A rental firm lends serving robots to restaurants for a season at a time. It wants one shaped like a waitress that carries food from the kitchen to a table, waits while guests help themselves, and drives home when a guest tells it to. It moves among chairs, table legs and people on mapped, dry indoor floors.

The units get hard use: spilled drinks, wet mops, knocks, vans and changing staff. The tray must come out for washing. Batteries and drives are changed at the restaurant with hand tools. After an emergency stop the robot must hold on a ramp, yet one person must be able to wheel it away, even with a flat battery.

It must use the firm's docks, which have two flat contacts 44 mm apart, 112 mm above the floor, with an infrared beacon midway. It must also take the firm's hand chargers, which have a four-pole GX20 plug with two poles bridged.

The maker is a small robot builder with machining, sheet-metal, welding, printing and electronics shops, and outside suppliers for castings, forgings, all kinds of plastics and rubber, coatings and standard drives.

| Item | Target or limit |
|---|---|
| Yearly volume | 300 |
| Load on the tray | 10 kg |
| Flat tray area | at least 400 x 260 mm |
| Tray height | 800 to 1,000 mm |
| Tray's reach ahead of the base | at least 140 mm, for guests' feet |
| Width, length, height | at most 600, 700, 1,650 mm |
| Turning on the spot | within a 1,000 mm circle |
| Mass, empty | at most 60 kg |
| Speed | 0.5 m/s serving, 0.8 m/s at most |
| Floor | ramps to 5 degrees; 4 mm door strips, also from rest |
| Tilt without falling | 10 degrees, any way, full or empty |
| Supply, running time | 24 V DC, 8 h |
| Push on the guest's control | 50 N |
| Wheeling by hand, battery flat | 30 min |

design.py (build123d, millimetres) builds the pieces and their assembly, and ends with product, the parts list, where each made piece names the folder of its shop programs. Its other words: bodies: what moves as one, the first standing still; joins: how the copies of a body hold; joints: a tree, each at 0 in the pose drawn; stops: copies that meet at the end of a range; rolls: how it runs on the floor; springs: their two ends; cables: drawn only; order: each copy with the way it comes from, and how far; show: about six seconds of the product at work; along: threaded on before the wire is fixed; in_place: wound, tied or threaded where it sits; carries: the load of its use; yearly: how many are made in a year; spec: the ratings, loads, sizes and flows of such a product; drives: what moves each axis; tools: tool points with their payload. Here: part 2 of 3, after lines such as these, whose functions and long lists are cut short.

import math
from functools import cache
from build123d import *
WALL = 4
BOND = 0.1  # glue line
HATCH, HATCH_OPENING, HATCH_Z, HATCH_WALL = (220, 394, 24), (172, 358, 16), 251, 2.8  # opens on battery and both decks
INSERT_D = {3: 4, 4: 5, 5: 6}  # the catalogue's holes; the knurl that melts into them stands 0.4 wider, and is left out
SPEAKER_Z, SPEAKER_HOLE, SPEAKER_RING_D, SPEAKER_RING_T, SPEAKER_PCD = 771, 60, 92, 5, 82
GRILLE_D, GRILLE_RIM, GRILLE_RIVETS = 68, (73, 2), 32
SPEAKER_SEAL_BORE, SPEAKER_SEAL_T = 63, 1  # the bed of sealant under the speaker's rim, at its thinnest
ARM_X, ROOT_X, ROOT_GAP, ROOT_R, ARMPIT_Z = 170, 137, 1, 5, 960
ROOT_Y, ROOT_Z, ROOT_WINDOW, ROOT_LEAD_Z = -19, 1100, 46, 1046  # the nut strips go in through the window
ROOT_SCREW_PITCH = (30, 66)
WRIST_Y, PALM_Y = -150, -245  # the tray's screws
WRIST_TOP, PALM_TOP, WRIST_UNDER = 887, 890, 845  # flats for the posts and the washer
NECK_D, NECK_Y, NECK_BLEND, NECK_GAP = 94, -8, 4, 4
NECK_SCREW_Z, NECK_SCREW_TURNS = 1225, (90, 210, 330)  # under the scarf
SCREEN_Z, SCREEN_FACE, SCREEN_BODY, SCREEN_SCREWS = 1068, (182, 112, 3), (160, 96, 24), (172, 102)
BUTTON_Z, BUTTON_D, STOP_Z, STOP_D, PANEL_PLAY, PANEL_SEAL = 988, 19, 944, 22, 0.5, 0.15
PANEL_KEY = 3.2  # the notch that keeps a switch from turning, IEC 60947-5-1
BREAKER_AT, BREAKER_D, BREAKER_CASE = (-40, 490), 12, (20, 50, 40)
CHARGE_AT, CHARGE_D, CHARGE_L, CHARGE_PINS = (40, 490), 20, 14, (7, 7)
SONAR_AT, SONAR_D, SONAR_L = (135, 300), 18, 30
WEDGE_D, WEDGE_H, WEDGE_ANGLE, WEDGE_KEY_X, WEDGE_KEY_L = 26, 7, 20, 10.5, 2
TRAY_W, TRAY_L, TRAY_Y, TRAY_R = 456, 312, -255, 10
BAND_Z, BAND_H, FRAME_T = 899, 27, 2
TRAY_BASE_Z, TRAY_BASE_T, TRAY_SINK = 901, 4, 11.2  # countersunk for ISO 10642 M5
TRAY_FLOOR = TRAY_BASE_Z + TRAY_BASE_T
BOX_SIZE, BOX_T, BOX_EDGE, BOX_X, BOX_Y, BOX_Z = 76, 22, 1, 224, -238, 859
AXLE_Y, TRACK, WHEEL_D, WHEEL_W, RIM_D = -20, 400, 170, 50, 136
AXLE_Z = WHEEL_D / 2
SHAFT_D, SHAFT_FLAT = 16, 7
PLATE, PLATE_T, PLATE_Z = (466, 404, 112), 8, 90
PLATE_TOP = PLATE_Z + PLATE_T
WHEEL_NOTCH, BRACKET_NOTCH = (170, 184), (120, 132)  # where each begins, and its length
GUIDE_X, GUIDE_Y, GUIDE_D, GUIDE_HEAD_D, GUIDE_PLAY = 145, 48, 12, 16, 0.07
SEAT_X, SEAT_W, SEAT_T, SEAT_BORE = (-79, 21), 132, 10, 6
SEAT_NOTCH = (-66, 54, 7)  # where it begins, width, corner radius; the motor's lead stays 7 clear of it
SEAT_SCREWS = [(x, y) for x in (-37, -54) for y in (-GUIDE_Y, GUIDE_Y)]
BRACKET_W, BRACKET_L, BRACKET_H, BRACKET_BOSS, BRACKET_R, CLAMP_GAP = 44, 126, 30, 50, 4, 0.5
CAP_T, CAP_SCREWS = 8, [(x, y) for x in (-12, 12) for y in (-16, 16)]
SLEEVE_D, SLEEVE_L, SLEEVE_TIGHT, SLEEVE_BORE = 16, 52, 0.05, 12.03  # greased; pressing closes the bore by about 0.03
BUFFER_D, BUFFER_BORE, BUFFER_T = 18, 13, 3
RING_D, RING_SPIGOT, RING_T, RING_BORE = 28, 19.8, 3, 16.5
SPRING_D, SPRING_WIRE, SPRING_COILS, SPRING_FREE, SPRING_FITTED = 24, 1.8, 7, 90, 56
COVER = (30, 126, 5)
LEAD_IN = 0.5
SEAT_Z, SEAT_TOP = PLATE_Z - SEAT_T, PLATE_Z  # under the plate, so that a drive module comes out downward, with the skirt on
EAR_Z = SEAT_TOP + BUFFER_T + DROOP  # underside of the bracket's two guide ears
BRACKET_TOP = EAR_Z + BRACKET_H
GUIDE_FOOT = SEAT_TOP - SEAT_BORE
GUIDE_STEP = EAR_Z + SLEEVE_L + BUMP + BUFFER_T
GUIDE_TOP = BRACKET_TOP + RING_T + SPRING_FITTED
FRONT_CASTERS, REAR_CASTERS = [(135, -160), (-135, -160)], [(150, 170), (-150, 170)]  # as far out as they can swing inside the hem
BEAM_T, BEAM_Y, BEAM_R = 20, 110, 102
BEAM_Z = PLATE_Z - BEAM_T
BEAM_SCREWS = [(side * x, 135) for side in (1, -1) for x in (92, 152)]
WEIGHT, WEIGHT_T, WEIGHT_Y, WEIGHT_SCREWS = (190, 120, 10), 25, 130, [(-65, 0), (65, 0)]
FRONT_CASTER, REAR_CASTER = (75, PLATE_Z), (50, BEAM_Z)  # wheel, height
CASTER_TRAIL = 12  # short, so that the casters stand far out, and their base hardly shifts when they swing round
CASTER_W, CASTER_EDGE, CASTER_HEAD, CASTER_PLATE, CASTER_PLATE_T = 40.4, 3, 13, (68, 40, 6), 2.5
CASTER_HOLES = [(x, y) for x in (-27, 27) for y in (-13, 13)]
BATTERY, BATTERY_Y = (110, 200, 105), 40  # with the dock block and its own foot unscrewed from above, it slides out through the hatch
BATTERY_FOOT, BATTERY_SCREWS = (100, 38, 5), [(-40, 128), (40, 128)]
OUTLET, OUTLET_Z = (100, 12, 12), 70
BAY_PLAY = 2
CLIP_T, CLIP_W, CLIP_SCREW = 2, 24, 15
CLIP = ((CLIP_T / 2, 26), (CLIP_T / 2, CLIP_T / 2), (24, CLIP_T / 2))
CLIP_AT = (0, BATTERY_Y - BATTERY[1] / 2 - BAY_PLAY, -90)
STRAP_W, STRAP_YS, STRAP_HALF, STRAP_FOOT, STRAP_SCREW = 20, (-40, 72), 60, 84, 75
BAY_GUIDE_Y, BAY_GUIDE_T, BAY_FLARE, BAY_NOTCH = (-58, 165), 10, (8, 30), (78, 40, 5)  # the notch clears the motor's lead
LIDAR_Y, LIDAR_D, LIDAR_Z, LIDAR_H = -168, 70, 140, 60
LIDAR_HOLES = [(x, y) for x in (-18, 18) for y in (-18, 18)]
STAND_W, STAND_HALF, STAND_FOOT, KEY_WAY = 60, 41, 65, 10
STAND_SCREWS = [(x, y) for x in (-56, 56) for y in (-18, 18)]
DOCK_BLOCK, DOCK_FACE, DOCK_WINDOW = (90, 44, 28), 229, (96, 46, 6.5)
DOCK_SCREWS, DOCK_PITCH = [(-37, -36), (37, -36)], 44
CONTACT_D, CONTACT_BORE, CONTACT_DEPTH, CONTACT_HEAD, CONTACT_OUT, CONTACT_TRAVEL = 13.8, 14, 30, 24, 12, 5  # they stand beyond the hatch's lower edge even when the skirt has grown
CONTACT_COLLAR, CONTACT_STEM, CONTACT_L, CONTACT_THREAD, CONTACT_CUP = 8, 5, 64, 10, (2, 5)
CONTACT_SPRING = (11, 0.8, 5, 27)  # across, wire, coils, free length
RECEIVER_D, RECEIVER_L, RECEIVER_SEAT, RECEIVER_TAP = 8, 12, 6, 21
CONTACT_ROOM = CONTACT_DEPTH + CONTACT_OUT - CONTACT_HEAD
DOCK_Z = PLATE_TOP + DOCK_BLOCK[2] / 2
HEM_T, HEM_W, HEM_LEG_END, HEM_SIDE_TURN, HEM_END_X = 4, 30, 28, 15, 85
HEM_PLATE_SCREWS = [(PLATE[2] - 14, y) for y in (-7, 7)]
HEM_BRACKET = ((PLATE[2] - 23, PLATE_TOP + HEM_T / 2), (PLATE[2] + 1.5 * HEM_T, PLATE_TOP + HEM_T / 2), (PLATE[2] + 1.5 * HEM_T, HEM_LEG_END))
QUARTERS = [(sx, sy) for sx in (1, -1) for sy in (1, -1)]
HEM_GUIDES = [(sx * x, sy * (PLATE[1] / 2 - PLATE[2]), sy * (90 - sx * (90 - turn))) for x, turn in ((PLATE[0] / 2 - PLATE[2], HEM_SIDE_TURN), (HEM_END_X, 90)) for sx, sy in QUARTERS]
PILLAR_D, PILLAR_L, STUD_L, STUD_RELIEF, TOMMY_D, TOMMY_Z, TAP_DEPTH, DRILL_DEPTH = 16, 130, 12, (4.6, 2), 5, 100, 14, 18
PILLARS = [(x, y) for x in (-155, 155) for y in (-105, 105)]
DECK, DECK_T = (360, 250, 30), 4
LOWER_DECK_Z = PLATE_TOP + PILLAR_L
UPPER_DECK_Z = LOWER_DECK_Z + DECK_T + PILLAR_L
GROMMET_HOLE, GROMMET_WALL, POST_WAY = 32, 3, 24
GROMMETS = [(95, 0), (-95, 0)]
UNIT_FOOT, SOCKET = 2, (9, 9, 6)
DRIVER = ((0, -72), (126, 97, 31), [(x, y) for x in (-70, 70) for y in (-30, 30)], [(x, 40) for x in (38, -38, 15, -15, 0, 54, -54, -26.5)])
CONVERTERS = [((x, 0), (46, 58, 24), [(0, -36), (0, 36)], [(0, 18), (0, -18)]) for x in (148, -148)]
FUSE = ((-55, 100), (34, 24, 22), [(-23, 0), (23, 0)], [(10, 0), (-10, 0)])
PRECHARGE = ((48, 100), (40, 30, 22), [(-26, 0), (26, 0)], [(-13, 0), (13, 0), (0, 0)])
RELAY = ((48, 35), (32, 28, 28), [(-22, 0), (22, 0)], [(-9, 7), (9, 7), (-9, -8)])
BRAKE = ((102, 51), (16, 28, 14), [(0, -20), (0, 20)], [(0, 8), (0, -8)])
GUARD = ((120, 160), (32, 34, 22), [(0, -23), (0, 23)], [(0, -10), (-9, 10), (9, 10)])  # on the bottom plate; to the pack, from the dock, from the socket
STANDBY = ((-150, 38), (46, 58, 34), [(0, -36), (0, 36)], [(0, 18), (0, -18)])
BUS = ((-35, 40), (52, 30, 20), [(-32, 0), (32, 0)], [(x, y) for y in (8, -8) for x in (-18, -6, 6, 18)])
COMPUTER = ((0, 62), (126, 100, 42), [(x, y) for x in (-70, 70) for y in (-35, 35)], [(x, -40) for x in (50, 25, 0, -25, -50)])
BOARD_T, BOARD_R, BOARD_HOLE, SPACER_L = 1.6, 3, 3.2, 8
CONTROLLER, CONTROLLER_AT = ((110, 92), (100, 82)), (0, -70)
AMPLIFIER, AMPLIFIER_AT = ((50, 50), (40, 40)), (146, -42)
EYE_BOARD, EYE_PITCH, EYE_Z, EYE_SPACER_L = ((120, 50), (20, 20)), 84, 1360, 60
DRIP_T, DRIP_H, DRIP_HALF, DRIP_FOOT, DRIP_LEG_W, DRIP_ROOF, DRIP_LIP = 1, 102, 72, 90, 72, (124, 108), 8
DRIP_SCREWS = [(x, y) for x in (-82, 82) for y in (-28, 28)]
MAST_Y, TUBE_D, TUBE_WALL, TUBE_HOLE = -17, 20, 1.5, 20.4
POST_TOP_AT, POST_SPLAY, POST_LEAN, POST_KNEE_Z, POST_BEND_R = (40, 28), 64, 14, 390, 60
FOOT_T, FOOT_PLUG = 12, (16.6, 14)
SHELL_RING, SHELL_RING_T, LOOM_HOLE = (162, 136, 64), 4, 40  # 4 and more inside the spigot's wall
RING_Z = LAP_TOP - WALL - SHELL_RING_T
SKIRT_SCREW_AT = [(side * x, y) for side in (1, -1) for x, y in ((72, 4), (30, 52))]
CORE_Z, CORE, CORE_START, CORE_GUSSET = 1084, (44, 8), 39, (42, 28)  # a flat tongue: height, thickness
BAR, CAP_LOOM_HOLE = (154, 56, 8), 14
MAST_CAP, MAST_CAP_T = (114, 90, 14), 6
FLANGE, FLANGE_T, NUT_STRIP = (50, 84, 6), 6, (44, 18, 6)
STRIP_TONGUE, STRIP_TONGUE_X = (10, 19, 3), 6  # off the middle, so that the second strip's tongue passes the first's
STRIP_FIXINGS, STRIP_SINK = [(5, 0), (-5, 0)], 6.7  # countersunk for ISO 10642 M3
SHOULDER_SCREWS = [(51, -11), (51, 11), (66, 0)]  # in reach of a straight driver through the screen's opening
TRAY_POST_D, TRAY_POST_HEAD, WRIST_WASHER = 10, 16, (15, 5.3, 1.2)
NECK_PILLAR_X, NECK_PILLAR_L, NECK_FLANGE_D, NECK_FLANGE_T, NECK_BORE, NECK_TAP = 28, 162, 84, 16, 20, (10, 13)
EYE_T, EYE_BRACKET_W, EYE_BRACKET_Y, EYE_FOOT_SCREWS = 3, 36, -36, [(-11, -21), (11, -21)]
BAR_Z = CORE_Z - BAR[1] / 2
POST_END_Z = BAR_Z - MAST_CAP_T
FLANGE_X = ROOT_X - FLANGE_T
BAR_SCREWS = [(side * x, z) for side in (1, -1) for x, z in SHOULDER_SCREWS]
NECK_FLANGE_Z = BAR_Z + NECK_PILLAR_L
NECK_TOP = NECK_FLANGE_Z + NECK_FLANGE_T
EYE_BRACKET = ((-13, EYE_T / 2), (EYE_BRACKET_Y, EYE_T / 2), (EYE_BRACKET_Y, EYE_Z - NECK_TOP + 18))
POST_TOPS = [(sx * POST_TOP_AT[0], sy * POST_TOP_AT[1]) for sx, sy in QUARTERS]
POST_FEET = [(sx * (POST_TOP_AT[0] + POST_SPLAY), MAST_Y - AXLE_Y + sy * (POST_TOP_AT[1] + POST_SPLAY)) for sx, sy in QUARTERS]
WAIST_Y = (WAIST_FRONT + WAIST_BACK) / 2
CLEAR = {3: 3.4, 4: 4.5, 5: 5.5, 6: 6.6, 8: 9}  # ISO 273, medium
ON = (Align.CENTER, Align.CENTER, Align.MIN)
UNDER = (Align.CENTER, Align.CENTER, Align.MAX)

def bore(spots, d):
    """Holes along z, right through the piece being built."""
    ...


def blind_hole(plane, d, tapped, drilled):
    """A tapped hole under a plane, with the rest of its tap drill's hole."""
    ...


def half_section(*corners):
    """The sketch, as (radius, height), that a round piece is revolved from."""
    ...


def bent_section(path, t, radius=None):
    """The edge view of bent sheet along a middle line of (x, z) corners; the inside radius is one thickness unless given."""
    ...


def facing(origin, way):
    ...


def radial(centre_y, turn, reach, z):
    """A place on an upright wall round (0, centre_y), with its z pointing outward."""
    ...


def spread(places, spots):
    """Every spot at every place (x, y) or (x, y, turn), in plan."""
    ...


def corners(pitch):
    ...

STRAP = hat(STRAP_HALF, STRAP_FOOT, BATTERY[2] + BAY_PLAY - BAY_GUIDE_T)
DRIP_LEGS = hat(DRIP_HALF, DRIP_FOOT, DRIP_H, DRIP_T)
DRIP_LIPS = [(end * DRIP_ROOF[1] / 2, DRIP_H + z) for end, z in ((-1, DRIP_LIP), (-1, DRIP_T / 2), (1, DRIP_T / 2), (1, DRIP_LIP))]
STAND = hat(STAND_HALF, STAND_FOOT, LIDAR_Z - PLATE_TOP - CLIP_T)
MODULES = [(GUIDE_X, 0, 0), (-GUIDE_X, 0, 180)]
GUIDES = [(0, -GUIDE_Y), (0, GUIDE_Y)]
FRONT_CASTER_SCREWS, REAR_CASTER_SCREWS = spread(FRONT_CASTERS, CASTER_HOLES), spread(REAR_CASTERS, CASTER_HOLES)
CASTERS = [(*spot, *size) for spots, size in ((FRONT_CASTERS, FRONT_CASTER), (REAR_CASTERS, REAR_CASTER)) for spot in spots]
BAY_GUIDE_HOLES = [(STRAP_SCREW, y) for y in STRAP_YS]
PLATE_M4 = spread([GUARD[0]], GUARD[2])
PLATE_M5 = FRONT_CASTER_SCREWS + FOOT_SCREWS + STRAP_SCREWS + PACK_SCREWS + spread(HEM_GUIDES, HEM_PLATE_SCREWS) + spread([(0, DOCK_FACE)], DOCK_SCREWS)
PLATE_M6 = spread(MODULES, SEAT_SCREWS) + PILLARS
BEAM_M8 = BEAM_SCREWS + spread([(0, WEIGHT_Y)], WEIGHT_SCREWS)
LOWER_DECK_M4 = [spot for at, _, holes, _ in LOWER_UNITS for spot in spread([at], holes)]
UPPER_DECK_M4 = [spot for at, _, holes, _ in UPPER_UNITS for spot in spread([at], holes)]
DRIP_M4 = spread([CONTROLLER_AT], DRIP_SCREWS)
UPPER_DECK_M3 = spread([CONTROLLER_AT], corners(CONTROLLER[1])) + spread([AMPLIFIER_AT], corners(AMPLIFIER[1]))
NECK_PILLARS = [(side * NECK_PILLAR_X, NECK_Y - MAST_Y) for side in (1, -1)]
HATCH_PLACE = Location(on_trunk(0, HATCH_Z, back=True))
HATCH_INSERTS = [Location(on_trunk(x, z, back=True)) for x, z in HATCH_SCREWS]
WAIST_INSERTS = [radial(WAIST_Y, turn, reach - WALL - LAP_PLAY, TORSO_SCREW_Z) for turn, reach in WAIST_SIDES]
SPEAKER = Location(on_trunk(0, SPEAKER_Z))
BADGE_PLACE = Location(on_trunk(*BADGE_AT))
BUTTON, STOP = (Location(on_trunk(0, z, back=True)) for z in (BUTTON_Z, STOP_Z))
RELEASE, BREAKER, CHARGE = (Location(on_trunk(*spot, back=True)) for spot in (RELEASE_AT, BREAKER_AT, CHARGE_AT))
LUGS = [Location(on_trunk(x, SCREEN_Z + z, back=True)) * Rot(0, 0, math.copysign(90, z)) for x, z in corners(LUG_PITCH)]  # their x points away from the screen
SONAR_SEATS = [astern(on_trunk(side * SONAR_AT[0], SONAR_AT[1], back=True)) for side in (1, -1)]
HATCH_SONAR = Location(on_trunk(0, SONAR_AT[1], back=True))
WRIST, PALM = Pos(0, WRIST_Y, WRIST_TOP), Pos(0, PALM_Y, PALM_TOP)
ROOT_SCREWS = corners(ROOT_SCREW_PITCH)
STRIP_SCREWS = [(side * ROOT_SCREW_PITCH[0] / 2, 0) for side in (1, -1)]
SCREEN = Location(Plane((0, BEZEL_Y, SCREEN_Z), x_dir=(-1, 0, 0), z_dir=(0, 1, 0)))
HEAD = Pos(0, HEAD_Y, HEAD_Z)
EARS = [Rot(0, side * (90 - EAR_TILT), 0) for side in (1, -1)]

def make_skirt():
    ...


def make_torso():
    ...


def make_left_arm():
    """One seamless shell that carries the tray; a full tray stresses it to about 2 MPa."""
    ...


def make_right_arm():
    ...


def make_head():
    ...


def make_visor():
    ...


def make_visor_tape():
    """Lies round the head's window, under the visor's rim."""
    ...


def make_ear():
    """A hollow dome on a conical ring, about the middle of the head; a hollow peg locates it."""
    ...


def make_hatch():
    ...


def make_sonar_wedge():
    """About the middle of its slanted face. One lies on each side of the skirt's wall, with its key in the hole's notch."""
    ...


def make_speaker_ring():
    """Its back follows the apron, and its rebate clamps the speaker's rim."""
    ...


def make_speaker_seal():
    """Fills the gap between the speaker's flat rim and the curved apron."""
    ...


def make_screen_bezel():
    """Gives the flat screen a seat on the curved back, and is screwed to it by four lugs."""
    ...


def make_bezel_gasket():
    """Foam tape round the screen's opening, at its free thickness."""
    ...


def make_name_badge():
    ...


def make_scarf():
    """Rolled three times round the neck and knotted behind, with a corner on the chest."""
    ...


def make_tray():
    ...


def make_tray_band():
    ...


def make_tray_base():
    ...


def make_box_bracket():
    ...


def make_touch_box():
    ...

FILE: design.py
def make_touch_face():
    with BuildPart() as face:
        Box(BOX_SIZE - 4, BOX_SIZE - 4, 2.5, align=ON)
    return face.part


# ================================================================ drive
def make_hub_stator():
    """The fixed hollow shaft with its flat, and the wound stator; z points outward from the wheel's middle."""
    shoulder = GUIDE_X + BRACKET_W / 2 - TRACK / 2
    end = shoulder - BRACKET_W - 2
    with BuildPart() as stator:
        revolve(half_section((4, end), (SHAFT_D / 2 - LEAD_IN, end), (SHAFT_D / 2, end + LEAD_IN), (SHAFT_D / 2, shoulder), (10, shoulder), (10, -17), (12, -17), (12, -3),
                             (38, -3), (38, -14), (57, -14), (57, 14), (38, 14), (38, 3), (12, 3), (12, 15), (10, 15), (10, 22), (0, 22), (0, end + 20), (4, end + 20)))
        with Locations((0, -SHAFT_FLAT, shoulder)):
            Box(SHAFT_D, 5, 60, align=(Align.CENTER, Align.MAX, Align.MAX), mode=Mode.SUBTRACT)
        with PolarLocations(51, 27):
            Box(14, 3, 30, mode=Mode.SUBTRACT)
    return stator.part


def make_hub_rotor():
    """The magnet ring between its two covers."""
    rim = RIM_D / 2
    with BuildPart() as rotor:
        revolve(half_section((11, -25), (24, -25), (30, -22), (rim, -22), (rim, 22), (30, 22), (24, 25), (0, 25), (0, 23), (14, 23), (14, 22), (16, 22), (16, 15), (21, 15), (23, 18),
                             (62, 18), (62, 14), (58, 14), (58, -14), (62, -14), (62, -18), (23, -18), (21, -17), (16, -17), (16, -24), (11, -24)))
    return rotor.part


def make_hub_brake():
    """On the stator's web; its springs press a lining on the outer cover until its coil lifts it."""
    with BuildPart() as brake:
        revolve(half_section((12, 3), (37, 3), (37, 17.8), (25, 17.8), (25, 14), (12, 14)))
    return brake.part


def make_hub_bearing():
    """6804-2RS, 20 x 32 x 7, as one ring"""
    with BuildPart() as bearing:
        revolve(half_section((10.02, 0), (16, 0), (16, 7), (10.02, 7)))
    return bearing.part


def make_tyre():
    with BuildPart() as tyre:
        Cylinder(WHEEL_D / 2, WHEEL_W)
        fillet(tyre.edges().filter_by(GeomType.CIRCLE), 10)
        bore([(0, 0)], RIM_D)
    return tyre.part


def make_wheel_bracket():
    """About the motor shaft, which lies in the groove under its boss."""
    foot, ears = CLAMP_GAP - SHAFT_FLAT, EAR_Z - AXLE_Z
    with BuildPart() as bracket:
        with BuildSketch(Plane.XY.offset(ears)):
            RectangleRounded(BRACKET_W, BRACKET_L, BRACKET_R)
        extrude(amount=BRACKET_H)
        bore(GUIDES, SLEEVE_D)
        chamfer([edge for edge in bracket.edges().filter_by(GeomType.CIRCLE).group_by(Axis.Z)[-1] if edge.is_closed], LEAD_IN)
        with Locations((0, 0, foot)):
            Box(BRACKET_W, BRACKET_BOSS, ears - foot, align=ON)
        with BuildSketch(Plane.YZ):
            Circle(SHAFT_D / 2)
            Rectangle(SHAFT_D, SHAFT_D, align=(Align.CENTER, Align.MAX))
        extrude(amount=BRACKET_W, both=True, mode=Mode.SUBTRACT)
        for x, y in CAP_SCREWS:
            blind_hole(facing((x, y, foot), (0, 0, -1)), 6, TAP_DEPTH, DRILL_DEPTH)
    return bracket.part


def make_shaft_cap():
    """Bears on the shaft's flat, and so takes the motor's torque."""
    with BuildPart() as cap:
        with BuildSketch():
            RectangleRounded(BRACKET_W, BRACKET_BOSS, BRACKET_R)
        extrude(amount=CAP_T)
        bore(CAP_SCREWS, CLEAR[6])
    return cap.part


def make_guide_seat():
    start, width, radius = SEAT_NOTCH
    with BuildPart() as seat:
        with BuildSketch():
            with Locations((sum(SEAT_X) / 2, 0)):
                RectangleRounded(SEAT_X[1] - SEAT_X[0], SEAT_W, BRACKET_R)
            with Locations((start, 0)):
                RectangleRounded(100, width, radius, align=(Align.MIN, Align.CENTER), mode=Mode.SUBTRACT)
        extrude(amount=SEAT_T)
        with Locations(*((x, y, SEAT_T) for x, y in GUIDES)):
            CounterBoreHole(CLEAR[6] / 2, GUIDE_D / 2, SEAT_BORE)
        chamfer([edge for edge in seat.edges().group_by(Axis.Z)[-1] if edge.is_closed], LEAD_IN)
        bore(SEAT_SCREWS, CLEAR[6])
    return seat.part


def make_guide_rod():
    """The sleeve runs on its lower part; the step carries the upper buffer."""
    r, head, step, top = (GUIDE_D - GUIDE_PLAY) / 2, GUIDE_HEAD_D / 2, GUIDE_STEP - GUIDE_FOOT, GUIDE_TOP - GUIDE_FOOT
    with BuildPart() as rod:
        revolve(half_section((0, 0), (r - LEAD_IN, 0), (r, LEAD_IN), (r, step), (head, step), (head, top - LEAD_IN), (head - LEAD_IN, top), (0, top)))
        blind_hole(facing((0, 0, 0), (0, 0, -1)), 6, TAP_DEPTH, DRILL_DEPTH)
        blind_hole(Pos(0, 0, top), 6, TAP_DEPTH, DRILL_DEPTH)
    return rod.part


def make_sleeve():
    inner, outer = SLEEVE_BORE / 2, (SLEEVE_D + SLEEVE_TIGHT) / 2
    with BuildPart() as sleeve:
        revolve(half_section((inner, 0), (outer, 0), (outer, SLEEVE_L), (inner, SLEEVE_L)))
        chamfer(sleeve.edges().filter_by(GeomType.CIRCLE), LEAD_IN)
    return sleeve.part


def make_spring_ring():
    with BuildPart() as ring:
        revolve(half_section((RING_BORE / 2, 0), (RING_D / 2, 0), (RING_D / 2, RING_T), (RING_SPIGOT / 2, RING_T), (RING_SPIGOT / 2, 2 * RING_T - LEAD_IN),
                             (RING_SPIGOT / 2 - LEAD_IN, 2 * RING_T), (RING_BORE / 2, 2 * RING_T)))
    return ring.part


def plain_ring(outside, inside, height):
    with BuildPart() as ring:
        Cylinder(outside / 2, height, align=ON)
        bore([(0, 0)], inside)
    return ring.part


def make_wheel_spring():
    return plain_ring(SPRING_D, SPRING_D - 2 * SPRING_WIRE, SPRING_FITTED)


def make_buffer():
    return plain_ring(BUFFER_D, BUFFER_BORE, BUFFER_T)


def make_cover_plate():
    with BuildPart() as cover:
        with BuildSketch():
            RectangleRounded(COVER[0], COVER[1], 10)
        extrude(amount=COVER[2])
        bore(GUIDES, CLEAR[6])
    return cover.part


def make_caster_plate():
    with BuildPart() as plate:
        with BuildSketch():
            RectangleRounded(*CASTER_PLATE)
        extrude(amount=-CASTER_PLATE_T)
        bore(CASTER_HOLES, CLEAR[5])
        revolve(half_section((0, 0), (16, 0), (16, -6), (5, -6), (5, -9), (8, -9), (8, -10.5), (0, -10.5)))
    return plate.part


def make_caster_fork(d, height):
    axle = (CASTER_TRAIL, d / 2 - height)
    with BuildPart() as fork:
        revolve(half_section((5.05, -6), (16, -6), (16, -CASTER_HEAD), (0, -CASTER_HEAD), (0, -11), (8.5, -11), (8.5, -8.95), (5.05, -8.95)))
        with BuildSketch(Plane.YZ):
            Polygon((-14, -CASTER_HEAD), (axle[0] - 8, axle[1] - 9), (axle[0] + 10, axle[1] - 9), (axle[0] + 10, axle[1] + 6), (14, -CASTER_HEAD), align=None)
            with Locations(axle):
                Circle(4.05, mode=Mode.SUBTRACT)
        extrude(amount=5, both=True)
    return fork.part


def make_caster_wheels(d):
    tread = 15
    with BuildPart() as wheels:
        with Locations(*((0, 0, side * (CASTER_W - tread) / 2) for side in (1, -1))):
            Cylinder(d / 2, tread)
        fillet(wheels.edges().filter_by(GeomType.CIRCLE), CASTER_EDGE)
        Cylinder(4, 20)
    return wheels.part


# ================================================================ chassis
def make_bottom_plate():
    with BuildPart() as plate:
        with BuildSketch() as outline:
            RectangleRounded(*PLATE)
            for start, length in (WHEEL_NOTCH, BRACKET_NOTCH, (GUIDE_X + SEAT_NOTCH[0], SEAT_NOTCH[1])):
                with PolarLocations(start, 2):
                    Rectangle(100, length, align=(Align.MIN, Align.CENTER), mode=Mode.SUBTRACT)
            fillet([corner for corner in outline.vertices() if abs(corner.Y) < WHEEL_NOTCH[1] / 2 + 1], 4)
        extrude(amount=PLATE_T)
        bore(POST_FEET + BEAM_SCREWS, CLEAR[8])
        bore(spread([(0, LIDAR_Y)], LIDAR_HOLES), KEY_WAY)
        bore(PLATE_M4, 4)
        bore(PLATE_M5, 5)
        bore(PLATE_M6, 6)
    return plate.part


def make_rear_beam():
    with BuildPart() as beam:
        with BuildSketch() as outline:
            RectangleRounded(*PLATE[:2], BEAM_R)
            with Locations((0, BEAM_Y)):
                Rectangle(2 * PLATE[0], PLATE[1], align=(Align.CENTER, Align.MAX), mode=Mode.SUBTRACT)
            fillet(outline.vertices().group_by(Axis.Y)[0], 5)
        extrude(amount=BEAM_T)
        bore(REAR_CASTER_SCREWS, 5)
        bore(BEAM_M8, 8)
    return beam.part


def make_counterweight():
    with BuildPart() as weight:
        with BuildSketch():
            RectangleRounded(*WEIGHT)
        extrude(amount=WEIGHT_T)
        bore(WEIGHT_SCREWS, CLEAR[8])
    return weight.part


def make_battery():
    """Its mounting foot and the ledge with all its sockets are at its back, behind the hatch."""
    with BuildPart() as battery:
        Box(*BATTERY, align=ON)
        fillet(battery.edges(), 3)
        with Locations((0, BATTERY[1] / 2, OUTLET_Z)):
            Box(*OUTLET, align=(Align.CENTER, Align.MIN, Align.MIN))
        with Locations((0, BATTERY[1] / 2)):
            Box(BATTERY_FOOT[0], 2 * BATTERY_FOOT[1], BATTERY_FOOT[2], align=ON)
        bore(BATTERY_SCREWS, CLEAR[5])
    return battery.part


def make_battery_clip():
    with BuildPart() as clip:
        extrude(bent_section(CLIP, CLIP_T), CLIP_W / 2, both=True)
        bore([(CLIP_SCREW, 0)], CLEAR[5])
    return clip.part


def make_battery_guide():
    """The left one, flared toward the hatch; turned over, it is the right one."""
    face, (front, back), (flare, run), (notch, length, radius) = BATTERY[0] / 2 + BAY_PLAY, BAY_GUIDE_Y, BAY_FLARE, BAY_NOTCH
    with BuildPart() as guide:
        with BuildSketch() as outline:
            Polygon((face, front), (STRAP_FOOT, front), (STRAP_FOOT, back), (face + flare, back), (face, back - run), align=None)
            fillet(outline.vertices(), 4)
            with Locations((notch, 0)):
                RectangleRounded(length, length, radius, align=(Align.MIN, Align.CENTER), mode=Mode.SUBTRACT)
        extrude(amount=BAY_GUIDE_T)
        bore(BAY_GUIDE_HOLES, CLEAR[5])
    return guide.part

def make_battery_strap():
    with BuildPart() as strap:
        extrude(bent_section(STRAP, CLIP_T), STRAP_W / 2, both=True)
        bore([(-STRAP_SCREW, 0), (STRAP_SCREW, 0)], CLEAR[5])
    return strap.part


def make_lidar_stand():
    with BuildPart() as stand:
        extrude(bent_section(STAND, CLIP_T), STAND_W / 2, both=True)
        bore(STAND_SCREWS, CLEAR[5])
        bore(LIDAR_HOLES, CLEAR[3])
    return stand.part


def make_lidar():
    """It scans through the upper part of its dark hood."""
    r = LIDAR_D / 2
    with BuildPart() as lidar:
        revolve(half_section((0, 0), (r, 0), (r, 34), (r - 2, 36), (r - 3, LIDAR_H - 3), (r - 6, LIDAR_H), (0, LIDAR_H)))
        with Locations((0, r, 10)):
            Box(14, 10, 9)
        with Locations(*LIDAR_HOLES):
            Cylinder(1.5, 8, align=ON, mode=Mode.SUBTRACT)
    return lidar.part


def make_hem_bracket():
    with BuildPart() as bracket:
        extrude(bent_section(HEM_BRACKET, HEM_T), HEM_W / 2, both=True)
        bore(HEM_PLATE_SCREWS, CLEAR[5])
    return bracket.part


def make_dock_block():
    """About the lower edge of its outer face."""
    with BuildPart() as block:
        Box(*DOCK_BLOCK, align=(Align.CENTER, Align.MAX, Align.MIN))
        with Locations(*(facing((side * DOCK_PITCH / 2, 0, DOCK_BLOCK[2] / 2), (0, 1, 0)) for side in (1, -1))):
            CounterBoreHole(CLEAR[CONTACT_STEM] / 2, CONTACT_BORE / 2, CONTACT_DEPTH)
        middle = facing((0, 0, DOCK_BLOCK[2] / 2), (0, 1, 0))
        with Locations(middle):
            Cylinder(CONTACT_BORE / 2, RECEIVER_SEAT, align=UNDER, mode=Mode.SUBTRACT)
        blind_hole(middle, RECEIVER_D, RECEIVER_TAP, DOCK_BLOCK[1])
        chamfer(block.edges().filter_by(GeomType.CIRCLE).group_by(Axis.Y)[-1], LEAD_IN)
        bore(DOCK_SCREWS, CLEAR[5])
    return block.part


def make_dock_contact():
    """About its contact face; the collar stops on the floor of its bore."""
    head, collar, stem = CONTACT_D / 2, CONTACT_COLLAR / 2, CONTACT_STEM / 2
    stop = CONTACT_HEAD + CONTACT_ROOM - CONTACT_TRAVEL
    with BuildPart() as contact:
        revolve(half_section((0, 0), (head - 1, 0), (head, -1), (head, -CONTACT_HEAD), (collar, -CONTACT_HEAD), (collar, -stop), (stem, -stop),
                             (stem, LEAD_IN - CONTACT_L), (stem - LEAD_IN, -CONTACT_L), (0, -CONTACT_L)))
        with Locations((0, 0, -CONTACT_L)):
            Cylinder(CONTACT_CUP[0] / 2, CONTACT_CUP[1], align=ON, mode=Mode.SUBTRACT)
    return contact.part


def make_contact_spring():
    return plain_ring(CONTACT_SPRING[0], CONTACT_SPRING[0] - 2 * CONTACT_SPRING[1], CONTACT_ROOM)


def make_pillar(length=PILLAR_L):
    """An M6 stud below, an M6 hole above, and a cross hole for a tommy bar."""
    r, neck, relief = PILLAR_D / 2, STUD_RELIEF[0] / 2, STUD_RELIEF[1]
    with BuildPart() as pillar:
        revolve(half_section((0, -STUD_L), (2.3, -STUD_L), (3, 0.7 - STUD_L), (3, -relief), (neck, -relief), (neck, 0), (r, 0), (r, length - LEAD_IN), (r - LEAD_IN, length), (0, length)))
        blind_hole(Pos(0, 0, length), 6, TAP_DEPTH, DRILL_DEPTH)
        bore([facing((0, 0, TOMMY_Z), (1, 0, 0))], TOMMY_D)
    return pillar.part


def make_neck_pillar():
    return make_pillar(NECK_PILLAR_L)


def deck(tapped):
    with BuildPart() as plate:
        with BuildSketch():
            RectangleRounded(*DECK)
        extrude(amount=DECK_T)
        bore(PILLARS, CLEAR[6])
        bore(POST_FEET, POST_WAY)
        bore(GROMMETS, GROMMET_HOLE)
        for d, spots in tapped.items():
            bore(spots, d)
    return plate.part


def make_lower_deck():
    return deck({4: LOWER_DECK_M4})


def make_upper_deck():
    return deck({4: UPPER_DECK_M4 + DRIP_M4, 3: UPPER_DECK_M3})


def make_grommet(hole=GROMMET_HOLE):
    inner, waist, lip = hole / 2 - GROMMET_WALL, hole / 2, hole / 2 + 1.5
    with BuildPart() as grommet:
        revolve(half_section((inner, -2), (lip, -2), (lip, 0), (waist, 0), (waist, DECK_T), (lip, DECK_T), (lip, DECK_T + 2), (inner, DECK_T + 2)))
    return grommet.part


def make_unit(unit):
    """A bought electric unit: its case on a foot, with keyed sockets on top."""
    _, case, holes, sockets = unit
    with BuildPart() as part:
        Box(*case, align=ON)
        fillet(part.edges().filter_by(Axis.Z), 2)
        with BuildSketch():
            RectangleRounded(*(max(case[k], 2 * max(hole[k] for hole in holes) + 12) for k in (0, 1)), 2)
        extrude(amount=UNIT_FOOT)
        bore(holes, CLEAR[4])
        with Locations(*((x, y, case[2]) for x, y in sockets)):
            Box(*SOCKET, align=ON)
        if case[0] > 100:
            with Locations((0, -sockets[0][1] / 4, case[2])):
                with GridLocations(10, 0, 12, 1):
                    Box(3, 64, 5, align=ON)
    return part.part


def make_drip_cover():
    with BuildPart() as cover:
        extrude(bent_section(DRIP_LEGS, DRIP_T), DRIP_LEG_W / 2, both=True)
        extrude(Rot(0, 0, 90) * bent_section(DRIP_LIPS, DRIP_T), DRIP_ROOF[0] / 2, both=True)
        bore(DRIP_SCREWS, CLEAR[4])
    return cover.part


def bare_board(size, pitch):
    with BuildPart() as board:
        with BuildSketch():
            RectangleRounded(*size, BOARD_R)
        extrude(amount=BOARD_T)
        bore(corners(pitch), BOARD_HOLE)
    return board.part


def make_controller_board():
    return bare_board(*CONTROLLER)


def make_amplifier_board():
    return bare_board(*AMPLIFIER)


def make_eye_board():
    return bare_board(*EYE_BOARD)


# ================================================================ mast, shoulders, neck
POST_OFFSET = POST_SPLAY * math.sqrt(2)
POST_PATH = [(POST_OFFSET, 0, PLATE_TOP + FOOT_T), (POST_OFFSET, 0, POST_KNEE_Z), (0, 0, POST_KNEE_Z + POST_OFFSET / math.tan(math.radians(POST_LEAN))), (0, 0, POST_END_Z)]


def make_mast_post():
    with BuildPart() as post:
        with BuildLine():
            FilletPolyline(*POST_PATH, radius=POST_BEND_R)
        with BuildSketch(Plane(POST_PATH[0])):
            Circle(TUBE_D / 2)
            Circle(TUBE_D / 2 - TUBE_WALL, mode=Mode.SUBTRACT)
        sweep()
    return post.part


def make_mast_foot():
    r, top = FOOT_PLUG[0] / 2, FOOT_T + FOOT_PLUG[1]
    with BuildPart() as foot:
        revolve(half_section((4, 0), (TUBE_D / 2, 0), (TUBE_D / 2, FOOT_T), (r, FOOT_T), (r, top - 1), (r - 1, top), (4, top)))
    return foot.part


def make_shell_ring():
    """Welded level on the mast; the top of the skirt's spigot lies on it, and so sets the height of both shells."""
    with BuildPart() as ring:
        with BuildSketch():
            RectangleRounded(*SHELL_RING)
        extrude(amount=SHELL_RING_T)
        bore(spread([(0, MAST_Y - WAIST_Y)], POST_TOPS), TUBE_HOLE)
        bore([(0, MAST_Y - WAIST_Y)], LOOM_HOLE)
        bore(SKIRT_SCREW_AT, 4)
    return ring.part


def make_mast_cap():
    with BuildPart() as cap:
        with BuildSketch():
            RectangleRounded(*MAST_CAP)
        extrude(amount=MAST_CAP_T)
        bore(NECK_PILLARS, 6)
        bore([(0, NECK_Y - MAST_Y)], CAP_LOOM_HOLE)
    return cap.part


def make_shoulder_bar():
    """Stands on edge on the mast's cap; skirt and torso pass over it."""
    with BuildPart() as bar:
        with BuildSketch():
            RectangleRounded(*BAR[:2], 4)
        extrude(amount=BAR[2])
        bore(BAR_SCREWS, 8)
    return bar.part


def make_arm_core():
    """Welded to the arm's flange; it reaches in through the armhole, and lies against the back of the shoulder bar."""
    half, (run, rise) = CORE[0] / 2, CORE_GUSSET
    with BuildPart() as core:
        with BuildSketch() as outline:
            Polygon((CORE_START, -half), (FLANGE_X, -half), (FLANGE_X, half + rise), (FLANGE_X - run, half), (CORE_START, half), align=None)
            fillet(outline.vertices().group_by(Axis.X)[0], 6)
        extrude(amount=CORE[1])
        bore(SHOULDER_SCREWS, CLEAR[8])
    return core.part


def make_arm_flange():
    with BuildPart() as flange:
        with BuildSketch():
            RectangleRounded(*FLANGE)
        extrude(amount=FLANGE_T)
        bore(ROOT_SCREWS, CLEAR[6])
    return flange.part


def make_nut_strip():
    """Two lie inside each arm, and clamp its root to the flange. Each is held by its tongue, in the window, until two sunk screws have fixed it to the wall."""
    with BuildPart() as strip:
        with BuildSketch():
            RectangleRounded(*NUT_STRIP)
            with Locations((STRIP_TONGUE_X, 0)):
                RectangleRounded(*STRIP_TONGUE, align=(Align.CENTER, Align.MAX))
        extrude(amount=FLANGE_T)
        bore(STRIP_SCREWS, 6)
        bore(STRIP_FIXINGS, 3)
    return strip.part


def make_wrist_post():
    """About the face that the tray lies on; its shank runs through the wrist, so that the bolt cannot crush it."""
    r, head, neck, end = TRAY_POST_D / 2, TRAY_POST_HEAD / 2, WRIST_TOP - TRAY_BASE_Z, WRIST_UNDER - TRAY_BASE_Z
    with BuildPart() as post:
        revolve(half_section((0, 0), (head, 0), (head, neck), (r, neck), (r, end + LEAD_IN), (r - LEAD_IN, end), (0, end)))
        bore([(0, 0)], CLEAR[5])
    return post.part


def make_palm_post():
    return plain_ring(TRAY_POST_HEAD, CLEAR[5], TRAY_BASE_Z - PALM_TOP)


def make_neck_flange():
    r = NECK_FLANGE_D / 2
    with BuildPart() as flange:
        revolve(half_section((NECK_BORE / 2, 0), (r, 0), (r, NECK_FLANGE_T - 1), (r - 1, NECK_FLANGE_T), (NECK_BORE / 2, NECK_FLANGE_T)))
        bore([(NECK_PILLAR_X, 0), (-NECK_PILLAR_X, 0)], CLEAR[6])
        bore(EYE_FOOT_SCREWS, 4)
        for turn in NECK_SCREW_TURNS:
            blind_hole(radial(0, turn, r, NECK_SCREW_Z - NECK_FLANGE_Z), 5, *NECK_TAP)
    return flange.part


def make_eye_bracket():
    """Its x runs toward the back of the head."""
    with BuildPart() as bracket:
        extrude(bent_section(EYE_BRACKET, EYE_T), EYE_BRACKET_W / 2, both=True)
        bore([(y, x) for x, y in EYE_FOOT_SCREWS], CLEAR[4])
        bore([facing((0, y, EYE_Z - NECK_TOP + z), (1, 0, 0)) for y, z in corners(EYE_BOARD[1])], 3)
    return bracket.part


# ================================================================ bought fittings
def make_speaker():
    """With its mesh grille, which has four sunk rivets, as one solid"""
    rim, t, top = GRILLE_RIM[0] / 2, GRILLE_RIM[1], SPEAKER_RING_T - SPEAKER_SEAL_T
    with BuildPart() as speaker:
        revolve(half_section((0, top), (GRILLE_D / 2 - 3, top), (GRILLE_D / 2, top - 1.5), (GRILLE_D / 2, t), (rim, t), (rim, 0), (28, 0), (27, -6), (17, -18), (20, -18), (20, -30), (0, -30)))
        with Locations(*((x, y, top) for x, y in corners((GRILLE_RIVETS,) * 2))):
            Cylinder(2.2, 3, align=UNDER, mode=Mode.SUBTRACT)
    return speaker.part


def make_screen():
    with BuildPart() as screen:
        with BuildSketch():
            RectangleRounded(*SCREEN_FACE[:2], 5)
        extrude(amount=SCREEN_FACE[2])
        with BuildSketch():
            RectangleRounded(*SCREEN_BODY[:2], 5)
        extrude(amount=-SCREEN_BODY[2])
        with Locations((0, 0, SCREEN_FACE[2])):
            Box(154, 86, 1, align=UNDER, mode=Mode.SUBTRACT)
        bore(corners(SCREEN_SCREWS), BOARD_HOLE)
    return screen.part


def make_power_button():
    """For a 19 mm panel hole."""
    with BuildPart() as button:
        revolve(half_section((0, 1.5), (8, 1.5), (8, 2), (11, 2), (12, 1), (12, 0), (BUTTON_D / 2, 0), (BUTTON_D / 2, -16), (8, -16), (8, -32), (0, -32)))
        with Locations((0, BUTTON_D / 2)):
            Cylinder(PANEL_KEY / 2 - 0.05, 3, align=UNDER)
    return button.part


def make_stop_switch():
    """For a 22 mm panel hole, IEC 60947-5-1."""
    with BuildPart() as switch:
        revolve(half_section((0, 26), (12, 25), (20, 21), (20, 15), (9, 13), (9, 8), (14.5, 8), (14.5, 0), (STOP_D / 2, 0), (STOP_D / 2, -16), (10, -16), (10, -40), (0, -40)))
        with Locations((0, STOP_D / 2)):
            Cylinder(PANEL_KEY / 2 - 0.05, 3, align=UNDER)
    return switch.part


def make_breaker():
    """A toggle breaker for a 12 mm panel hole, about the face that lies behind the panel."""
    with BuildPart() as breaker:
        Box(*BREAKER_CASE, align=UNDER)
        revolve(half_section((0, 0), (BREAKER_D / 2, 0), (BREAKER_D / 2, 10), (2, 10), (3, 22), (2, 24), (0, 24)))
        with Locations((0, BREAKER_D / 2)):
            Cylinder(PANEL_KEY / 2 - 0.05, 3, align=ON)
    return breaker.part


def make_charge_socket():
    """GX20, for a 20 mm panel hole. The lower two pins charge; the charger's plug bridges the upper two, the pilot."""
    r = CHARGE_D / 2
    with BuildPart() as inlet:
        revolve(half_section((0, -3), (r - 2, -3), (r - 2, 7), (r, 7), (r, 2), (r + 2, 2), (r + 2, 0), (r, 0), (r, -CHARGE_L), (0, -CHARGE_L)))
        with Locations(*((x, y, -3) for x, y in corners(CHARGE_PINS))):
            Cylinder(1.2, 7, align=ON)
        with Locations((0, r)):
            Cylinder(PANEL_KEY / 2 - 0.05, 3, align=UNDER)
    return inlet.part


def make_sonar():
    """For an 18 mm panel hole."""
    r = SONAR_D / 2
    with BuildPart() as sonar:
        revolve(half_section((0, 1.5), (r - 1, 1.5), (r - 1, 2), (r + 2, 2), (r + 3, 1), (r + 3, 0), (r, 0), (r, -SONAR_L), (0, -SONAR_L)))
    return sonar.part


def make_dock_receiver():
    """About the underside of its hexagon; the lens looks along z."""
    with BuildPart() as receiver:
        with BuildSketch():
            RegularPolygon(4.5, 6, major_radius=False)
        extrude(amount=4)
        Cylinder(3, RECEIVER_SEAT - 0.5, align=ON)
        Cylinder(RECEIVER_D / 2, RECEIVER_L, align=UNDER)
    return receiver.part


def make_nut(d, across, height, collar=0):
    with BuildPart() as nut:
        with BuildSketch():
            RegularPolygon(across / 2, 6, major_radius=False)
            Circle(d / 2, mode=Mode.SUBTRACT)
        extrude(amount=height)
        if collar:
            add(plain_ring(0.95 * across, d, collar))
    return nut.part


def make_insert(d):
    with BuildPart() as insert:
        Cylinder(INSERT_D[d] / 2, WALL, align=UNDER)
        bore([(0, 0)], d)
    return insert.part


def make_spacer(length):
    """Hexagon spacer M3, a stud below and a hole above."""
    with BuildPart() as spacer:
        with BuildSketch():
            RegularPolygon(2.75, 6, major_radius=False)
        extrude(amount=length)
        Cylinder(1.5, 5, align=UNDER)
        with Locations((0, 0, length)):
            Cylinder(1.5, 6, align=UNDER, mode=Mode.SUBTRACT)
    return spacer.part


def screw(d, length, head, key):
    """A screw with the given outline of its head, and a hexagon socket, or else a cross recess."""
    top = head[-1][1]
    with BuildPart() as part:
        revolve(half_section((0, -length), (0.4 * d, -length), (d / 2, 0.1 * d - length), (d / 2, 0), *head, (0, top)))
        with BuildSketch(Plane.XY.offset(top)):
            if key:
                RegularPolygon(key / 2, 6, major_radius=False)
            else:
                Rectangle(0.9 * d, 0.2 * d)
                Rectangle(0.2 * d, 0.9 * d)
        extrude(amount=-0.55 * top, mode=Mode.SUBTRACT)
    return part.part


@cache
def make_cap_screw(d, length):
    """ISO 4762."""
    across, key = {3: (5.5, 2.5), 4: (7, 3), 5: (8.5, 4), 6: (10, 5), 8: (13, 6)}[d]
    return screw(d, length, [(across / 2, 0), (across / 2, 0.9 * d), (0.45 * across, d)], key)


@cache
def make_button_screw(d, length):
    """ISO 7380."""
    return screw(d, length, [(0.95 * d, 0), (0.95 * d, 0.08 * d), (0.75 * d, 0.35 * d), (0.48 * d, 0.55 * d)], {3: 2, 4: 2.5, 5: 3}[d])


@cache
def make_sunk_screw(d, length):
    """ISO 10642, about the top of its head."""
    with BuildPart() as part:
        with Locations((0, 0, -0.62 * d)):
            add(screw(d, length - 0.62 * d, [(1.12 * d, 0.62 * d)], {3: 2, 5: 3}[d]))
    return part.part


@cache
def make_pan_screw(d, length):
    """ISO 7045, and ISO 7049 for plastics."""
    return screw(d, length, [(0.94 * d, 0), (0.94 * d, 0.35 * d), (0.56 * d, 0.76 * d)], None)


# ================================================================ places
CHASSIS = Pos(0, AXLE_Y, 0)
FLIP = Rot(180, 0, 0)
PANEL_GRIP, STOP_GRIP, RELEASE_GRIP, SONAR_GRIP = WALL + 0.2, WALL + 0.4, WALL + 0.6, WALL + 1.1  # panel nuts and wedges meet the curved wall this far in


def at(spots, z, turned=Location()):
    """Places on the chassis, from spots (x, y) or (x, y, turn)."""
    return [CHASSIS * Pos(*spot[:2], z) * Rot(0, 0, sum(spot[2:])) * turned for spot in spots]


def sideways(x, y, z):
    """A left and a right place, each with its z pointing outward and its y upward."""
    return [Location(Plane((side * x, y, z), x_dir=(0, side, 0), z_dir=(side, 0, 0))) for side in (1, -1)]


RODS = spread(MODULES, GUIDES)
HUBS = sideways(TRACK / 2, AXLE_Y, AXLE_Z)
BOXES = sideways(BOX_X, BOX_Y, BOX_Z)
SHOULDERS = sideways(FLANGE_X, ROOT_Y, ROOT_Z)
NUT_STRIPS = [place * Pos(0, end * ROOT_SCREW_PITCH[1] / 2, FLANGE_T + WALL) * Rot(0, 0, 90 - 90 * end) for place in SHOULDERS for end in (1, -1)]
OUTER_WEDGES = [seat * Pos(0, 0, PANEL_SEAL) for seat in SONAR_SEATS]
INNER_WEDGES = [seat * Pos(0, 0, -SONAR_GRIP) * FLIP for seat in SONAR_SEATS]
SONARS = [place * Pos(0, 0, WEDGE_H) for place in OUTER_WEDGES] + [HATCH_SONAR * Pos(0, 0, BOND + HATCH_WALL + PANEL_SEAL)]
SONAR_NUTS = [place * Pos(0, 0, WEDGE_H) for place in INNER_WEDGES] + [HATCH_SONAR * FLIP]
HANDS = [Pos(side * ARM_X, 0, 0) for side in (1, -1)]
RECEIVER = facing((0, AXLE_Y + DOCK_FACE - RECEIVER_SEAT, DOCK_Z), (0, 1, 0))
CONTACTS = [facing((side * DOCK_PITCH / 2, AXLE_Y + DOCK_FACE + CONTACT_OUT, DOCK_Z), (0, 1, 0)) for side in (1, -1)]
EYES = Pos(0, NECK_Y + EYE_BRACKET_Y - EYE_T / 2, EYE_Z) * Rot(90, 0, 0)
LOWER_TOP, UPPER_TOP = LOWER_DECK_Z + DECK_T, UPPER_DECK_Z + DECK_T

if __name__ == "__main__":
    stator, rotor, hub_bearing, tyre = make_hub_stator(), make_hub_rotor(), make_hub_bearing(), make_tyre()
    wheel_bracket, shaft_cap, guide_seat, guide_rod, sleeve = make_wheel_bracket(), make_shaft_cap(), make_guide_seat(), make_guide_rod(), make_sleeve()
    spring_ring, wheel_spring, buffer, cover_plate = make_spring_ring(), make_wheel_spring(), make_buffer(), make_cover_plate()
    caster_plate, front_fork, rear_fork = make_caster_plate(), make_caster_fork(*FRONT_CASTER), make_caster_fork(*REAR_CASTER)
    front_wheels, rear_wheels, trailing = make_caster_wheels(FRONT_CASTER[0]), make_caster_wheels(REAR_CASTER[0]), Pos(0, CASTER_TRAIL, 0) * Rot(0, 90, 0)
    clip, strap, hem_bracket, pillar, grommet = make_battery_clip(), make_battery_strap(), make_hem_bracket(), make_pillar(), make_grommet()
    contact, contact_spring, mast_post, mast_foot = make_dock_contact(), make_contact_spring(), make_mast_post(), make_mast_foot()
    arm_core, arm_flange, nut_strip, wrist_post, palm_post = make_arm_core(), make_arm_flange(), make_nut_strip(), make_wrist_post(), make_palm_post()
    ear, band, box_bracket, touch_box, touch_face = make_ear(), make_tray_band(), make_box_bracket(), make_touch_box(), make_touch_face()
    board_spacer, eye_spacer, neck_pillar, sonar = make_spacer(SPACER_L), make_spacer(EYE_SPACER_L), make_neck_pillar(), make_sonar()
    sonar_wedge, battery_guide = make_sonar_wedge(), make_battery_guide()
    assembly = Compound(children=[
        make_skirt(),  # Skirt-1
        make_torso(),  # Torso-1
        HEAD * make_head(),  # Head-1
        HEAD * make_visor(),  # Visor-1
        HEAD * make_visor_tape(),  # Visor tape-1
        *[HEAD * place * ear for place in EARS],  # Ear
        HANDS[0] * make_left_arm(),  # Left arm-1
        HANDS[1] * make_right_arm(),  # Right arm-1
        HATCH_PLACE * make_hatch(),  # Hatch-1
        make_scarf(),  # Scarf-1
        BADGE_PLACE * make_name_badge(),  # Name badge-1
        SPEAKER * make_speaker_ring(),  # Speaker ring-1
        SPEAKER * Pos(0, 0, SPEAKER_SEAL_T) * make_speaker(),  # Speaker-1
        SPEAKER * make_speaker_seal(),  # Speaker seal-1
        SCREEN * make_screen_bezel(),  # Screen bezel-1
        SCREEN * make_bezel_gasket(),  # Bezel gasket-1
        SCREEN * make_screen(),  # Screen-1
        BUTTON * Pos(0, 0, PANEL_SEAL) * make_power_button(),  # Power button-1
        BUTTON * Pos(0, 0, -PANEL_GRIP) * FLIP * make_nut(BUTTON_D, 22, 3),  # Button nut-1
        RELEASE * Pos(0, 0, PANEL_SEAL) * make_power_button(),  # Release button-1
        RELEASE * Pos(0, 0, -RELEASE_GRIP) * FLIP * make_nut(BUTTON_D, 22, 3),  # Button nut-2
        STOP * Pos(0, 0, PANEL_SEAL) * make_stop_switch(),  # Stop switch-1
        STOP * Pos(0, 0, -STOP_GRIP) * FLIP * make_nut(STOP_D, 26, 5),  # Stop nut-1
        BREAKER * Pos(0, 0, -PANEL_GRIP) * make_breaker(),  # Breaker-1
        BREAKER * Pos(0, 0, PANEL_SEAL) * make_nut(BREAKER_D, 17, 3),  # Breaker nut-1
        CHARGE * Pos(0, 0, PANEL_SEAL) * make_charge_socket(),  # Charge socket-1
        CHARGE * Pos(0, 0, -PANEL_GRIP) * FLIP * make_nut(CHARGE_D, 23, 3),  # Socket nut-1
        *[place * sonar for place in SONARS],  # Sonar
        *[place * sonar_wedge for place in OUTER_WEDGES + INNER_WEDGES],  # Sonar wedge
        *[place * make_nut(SONAR_D, 24, 4) for place in SONAR_NUTS],  # Sonar nut
        Pos(0, TRAY_Y, TRAY_FLOOR) * make_tray(),  # Tray-1
        Pos(0, TRAY_Y, TRAY_BASE_Z) * make_tray_base(),  # Tray base-1
        *[Pos(0, TRAY_Y, BAND_Z + BAND_H / 2) * Rot(turn, 0, 0) * band for turn in (90, -90)],  # Tray band
        *[Pos(side * BOX_X, BOX_Y, BOX_Z) * Rot(0, 0, 90 - 90 * side) * box_bracket for side in (1, -1)],  # Box bracket
        *[place * touch_box for place in BOXES],  # Touch box
        *[place * Pos(0, 0, BOX_T - 1.5) * touch_face for place in BOXES],  # Touch face
        CHASSIS * Pos(0, 0, PLATE_Z) * make_bottom_plate(),  # Bottom plate-1
        CHASSIS * Pos(0, 0, BEAM_Z) * make_rear_beam(),  # Rear beam-1
        CHASSIS * Pos(0, WEIGHT_Y, BEAM_Z - WEIGHT_T) * make_counterweight(),  # Counterweight-1
        *[place * caster_plate for place in at(FRONT_CASTERS, PLATE_Z)],  # Front caster plate
        *[place * front_fork for place in at(FRONT_CASTERS, PLATE_Z)],  # Front caster fork
        *[place * front_wheels for place in at(FRONT_CASTERS, FRONT_CASTER[0] / 2, trailing)],  # Front caster wheels
        *[place * caster_plate for place in at(REAR_CASTERS, BEAM_Z)],  # Caster plate
        *[place * rear_fork for place in at(REAR_CASTERS, BEAM_Z)],  # Caster fork
        *[place * rear_wheels for place in at(REAR_CASTERS, REAR_CASTER[0] / 2, trailing)],  # Caster wheels
        *[place * stator for place in HUBS],  # Hub stator
        *[place * rotor for place in HUBS],  # Hub rotor
        *[place * make_hub_brake() for place in HUBS],  # Hub brake
        *[place * Pos(0, 0, z) * hub_bearing for place in HUBS for z in (-24, 15)],  # Hub bearing
        *[place * tyre for place in HUBS],  # Tyre
        *[place * wheel_bracket for place in at(MODULES, AXLE_Z)],  # Wheel bracket

        *[place * shaft_cap for place in at(MODULES, AXLE_Z - SHAFT_FLAT - CAP_T)],  # Shaft cap
        *[place * guide_seat for place in at(MODULES, SEAT_Z)],  # Guide seat
        *[place * guide_rod for place in at(RODS, GUIDE_FOOT)],  # Guide rod
        *[place * sleeve for place in at(RODS, EAR_Z)],  # Sleeve
        *[place * spring_ring for place in at(RODS, BRACKET_TOP)],  # Spring ring
        *[place * wheel_spring for place in at(RODS, BRACKET_TOP + RING_T)],  # Wheel spring
        *[place * buffer for z in (SEAT_TOP, GUIDE_STEP - BUFFER_T) for place in at(RODS, z)],  # Buffer
        *[place * cover_plate for place in at(MODULES, GUIDE_TOP)],  # Cover plate
        CHASSIS * Pos(0, BATTERY_Y, PLATE_TOP) * make_battery(),  # Battery-1
        *[place * clip for place in at([CLIP_AT], PLATE_TOP)],  # Battery clip
        CHASSIS * Pos(0, 0, PLATE_TOP) * battery_guide,  # Battery guide-1
        CHASSIS * Pos(0, 0, PLATE_TOP + BAY_GUIDE_T) * Rot(0, 180, 0) * battery_guide,  # Battery guide-2
        *[CHASSIS * Pos(0, y, PLATE_TOP + BAY_GUIDE_T) * strap for y in STRAP_YS],  # Battery strap
        CHASSIS * Pos(0, LIDAR_Y, PLATE_TOP) * make_lidar_stand(),  # Lidar stand-1
        CHASSIS * Pos(0, LIDAR_Y, LIDAR_Z) * make_lidar(),  # Lidar-1
        *[place * hem_bracket for place in at(HEM_GUIDES, 0)],  # Hem bracket
        CHASSIS * Pos(0, DOCK_FACE, PLATE_TOP) * make_dock_block(),  # Dock block-1
        RECEIVER * make_dock_receiver(),  # Dock receiver-1
        *[place * contact for place in CONTACTS],  # Dock contact
        *[place * Pos(0, 0, -CONTACT_HEAD - CONTACT_ROOM) * contact_spring for place in CONTACTS],  # Contact spring
        *[place * Pos(0, 0, -CONTACT_OUT - DOCK_BLOCK[1]) * FLIP * make_nut(5, 8, 4.7, 6.2) for place in CONTACTS],  # Contact nut
        *[place * pillar for z in (PLATE_TOP, LOWER_TOP) for place in at(PILLARS, z)],  # Pillar
        *[Pos(x, MAST_Y + y, BAR_Z) * neck_pillar for x, y in NECK_PILLARS],  # Neck pillar
        CHASSIS * Pos(0, 0, LOWER_DECK_Z) * make_lower_deck(),  # Lower deck-1
        CHASSIS * Pos(0, 0, UPPER_DECK_Z) * make_upper_deck(),  # Upper deck-1
        *[place * grommet for place in at(GROMMETS, LOWER_DECK_Z) + at(GROMMETS, UPPER_DECK_Z)],  # Grommet
        CHASSIS * Pos(*DRIVER[0], LOWER_TOP) * make_unit(DRIVER),  # Motor driver-1
        CHASSIS * Pos(*CONVERTERS[0][0], LOWER_TOP) * make_unit(CONVERTERS[0]),  # Converter 12 V-1
        CHASSIS * Pos(*CONVERTERS[1][0], LOWER_TOP) * make_unit(CONVERTERS[1]),  # Converter 5 V-1
        CHASSIS * Pos(*FUSE[0], LOWER_TOP) * make_unit(FUSE),  # Fuse-1
        CHASSIS * Pos(*PRECHARGE[0], LOWER_TOP) * make_unit(PRECHARGE),  # Precharge relay-1
        CHASSIS * Pos(*RELAY[0], LOWER_TOP) * make_unit(RELAY),  # Relay-1
        CHASSIS * Pos(*BUS[0], LOWER_TOP) * make_unit(BUS),  # Terminal block-1
        CHASSIS * Pos(*BRAKE[0], LOWER_TOP) * make_unit(BRAKE),  # Brake resistor-1
        CHASSIS * Pos(*GUARD[0], PLATE_TOP) * make_unit(GUARD),  # Charge guard-1
        CHASSIS * Pos(*COMPUTER[0], UPPER_TOP) * make_unit(COMPUTER),  # Computer-1
        CHASSIS * Pos(*STANDBY[0], UPPER_TOP) * make_unit(STANDBY),  # Standby pack-1
        CHASSIS * Pos(*CONTROLLER_AT, UPPER_TOP) * make_drip_cover(),  # Drip cover-1
        CHASSIS * Pos(*CONTROLLER_AT, UPPER_TOP + SPACER_L) * make_controller_board(),  # Controller board-1
        CHASSIS * Pos(*AMPLIFIER_AT, UPPER_TOP + SPACER_L) * make_amplifier_board(),  # Amplifier board-1
        *[place * board_spacer for place in at(UPPER_DECK_M3, UPPER_TOP)],  # Board spacer
        *[Pos(x, MAST_Y + y, 0) * Rot(0, 0, math.degrees(math.atan2(sy, sx))) * mast_post for (x, y), (sx, sy) in zip(POST_TOPS, QUARTERS)],  # Mast post
        *[place * mast_foot for place in at(POST_FEET, PLATE_TOP)],  # Mast foot
        Pos(0, WAIST_Y, RING_Z) * make_shell_ring(),  # Shell ring-1
        Pos(0, MAST_Y, RING_Z) * make_grommet(LOOM_HOLE),  # Loom grommet-1
        Pos(0, MAST_Y, POST_END_Z) * make_mast_cap(),  # Mast cap-1
        Pos(0, ROOT_Y - CORE[1] / 2, CORE_Z) * Rot(90, 0, 0) * make_shoulder_bar(),  # Shoulder bar-1
        *[Pos(0, ROOT_Y + side * CORE[1] / 2, CORE_Z) * Rot(0, 0, 90 - 90 * side) * Rot(90, 0, 0) * arm_core for side in (1, -1)],  # Arm core
        *[place * arm_flange for place in SHOULDERS],  # Arm flange
        *[place * nut_strip for place in NUT_STRIPS],  # Nut strip
        *[Pos(side * ARM_X, WRIST_Y, TRAY_BASE_Z) * wrist_post for side in (1, -1)],  # Wrist post
        *[hand * PALM * palm_post for hand in HANDS],  # Palm post
        Pos(0, NECK_Y, NECK_FLANGE_Z) * make_neck_flange(),  # Neck flange-1
        Pos(0, NECK_Y, NECK_TOP) * Rot(0, 0, 90) * make_eye_bracket(),  # Eye bracket-1
        *[EYES * Pos(*spot) * eye_spacer for spot in corners(EYE_BOARD[1])],  # Eye spacer
        EYES * Pos(0, 0, EYE_SPACER_L) * make_eye_board(),  # Eye board-1
        *[place * make_insert(4) for place in HATCH_INSERTS + WAIST_INSERTS],  # Insert
        *[place * make_insert(3) for place in LUGS],  # Bezel insert
        *[hand * PALM * make_insert(5) for hand in HANDS],  # Palm insert
        *[place * make_cap_screw(5, 10) for x, y, _, z in CASTERS for place in at(spread([(x, y)], CASTER_HOLES), z - CASTER_PLATE_T, FLIP)],  # Caster screw
        *[place * make_cap_screw(8, 20) for place in at(BEAM_SCREWS, PLATE_TOP)],  # Beam screw
        *[place * make_cap_screw(8, 40) for place in at(spread([(0, WEIGHT_Y)], WEIGHT_SCREWS), BEAM_Z - WEIGHT_T, FLIP)],  # Weight screw
        *[place * make_cap_screw(6, 20) for place in at(spread(MODULES, CAP_SCREWS), AXLE_Z - SHAFT_FLAT - CAP_T, FLIP)],  # Clamp screw
        *[place * make_cap_screw(6, 16) for place in at(RODS, SEAT_Z, FLIP) + at(RODS, GUIDE_TOP + COVER[2])],  # Rod screw
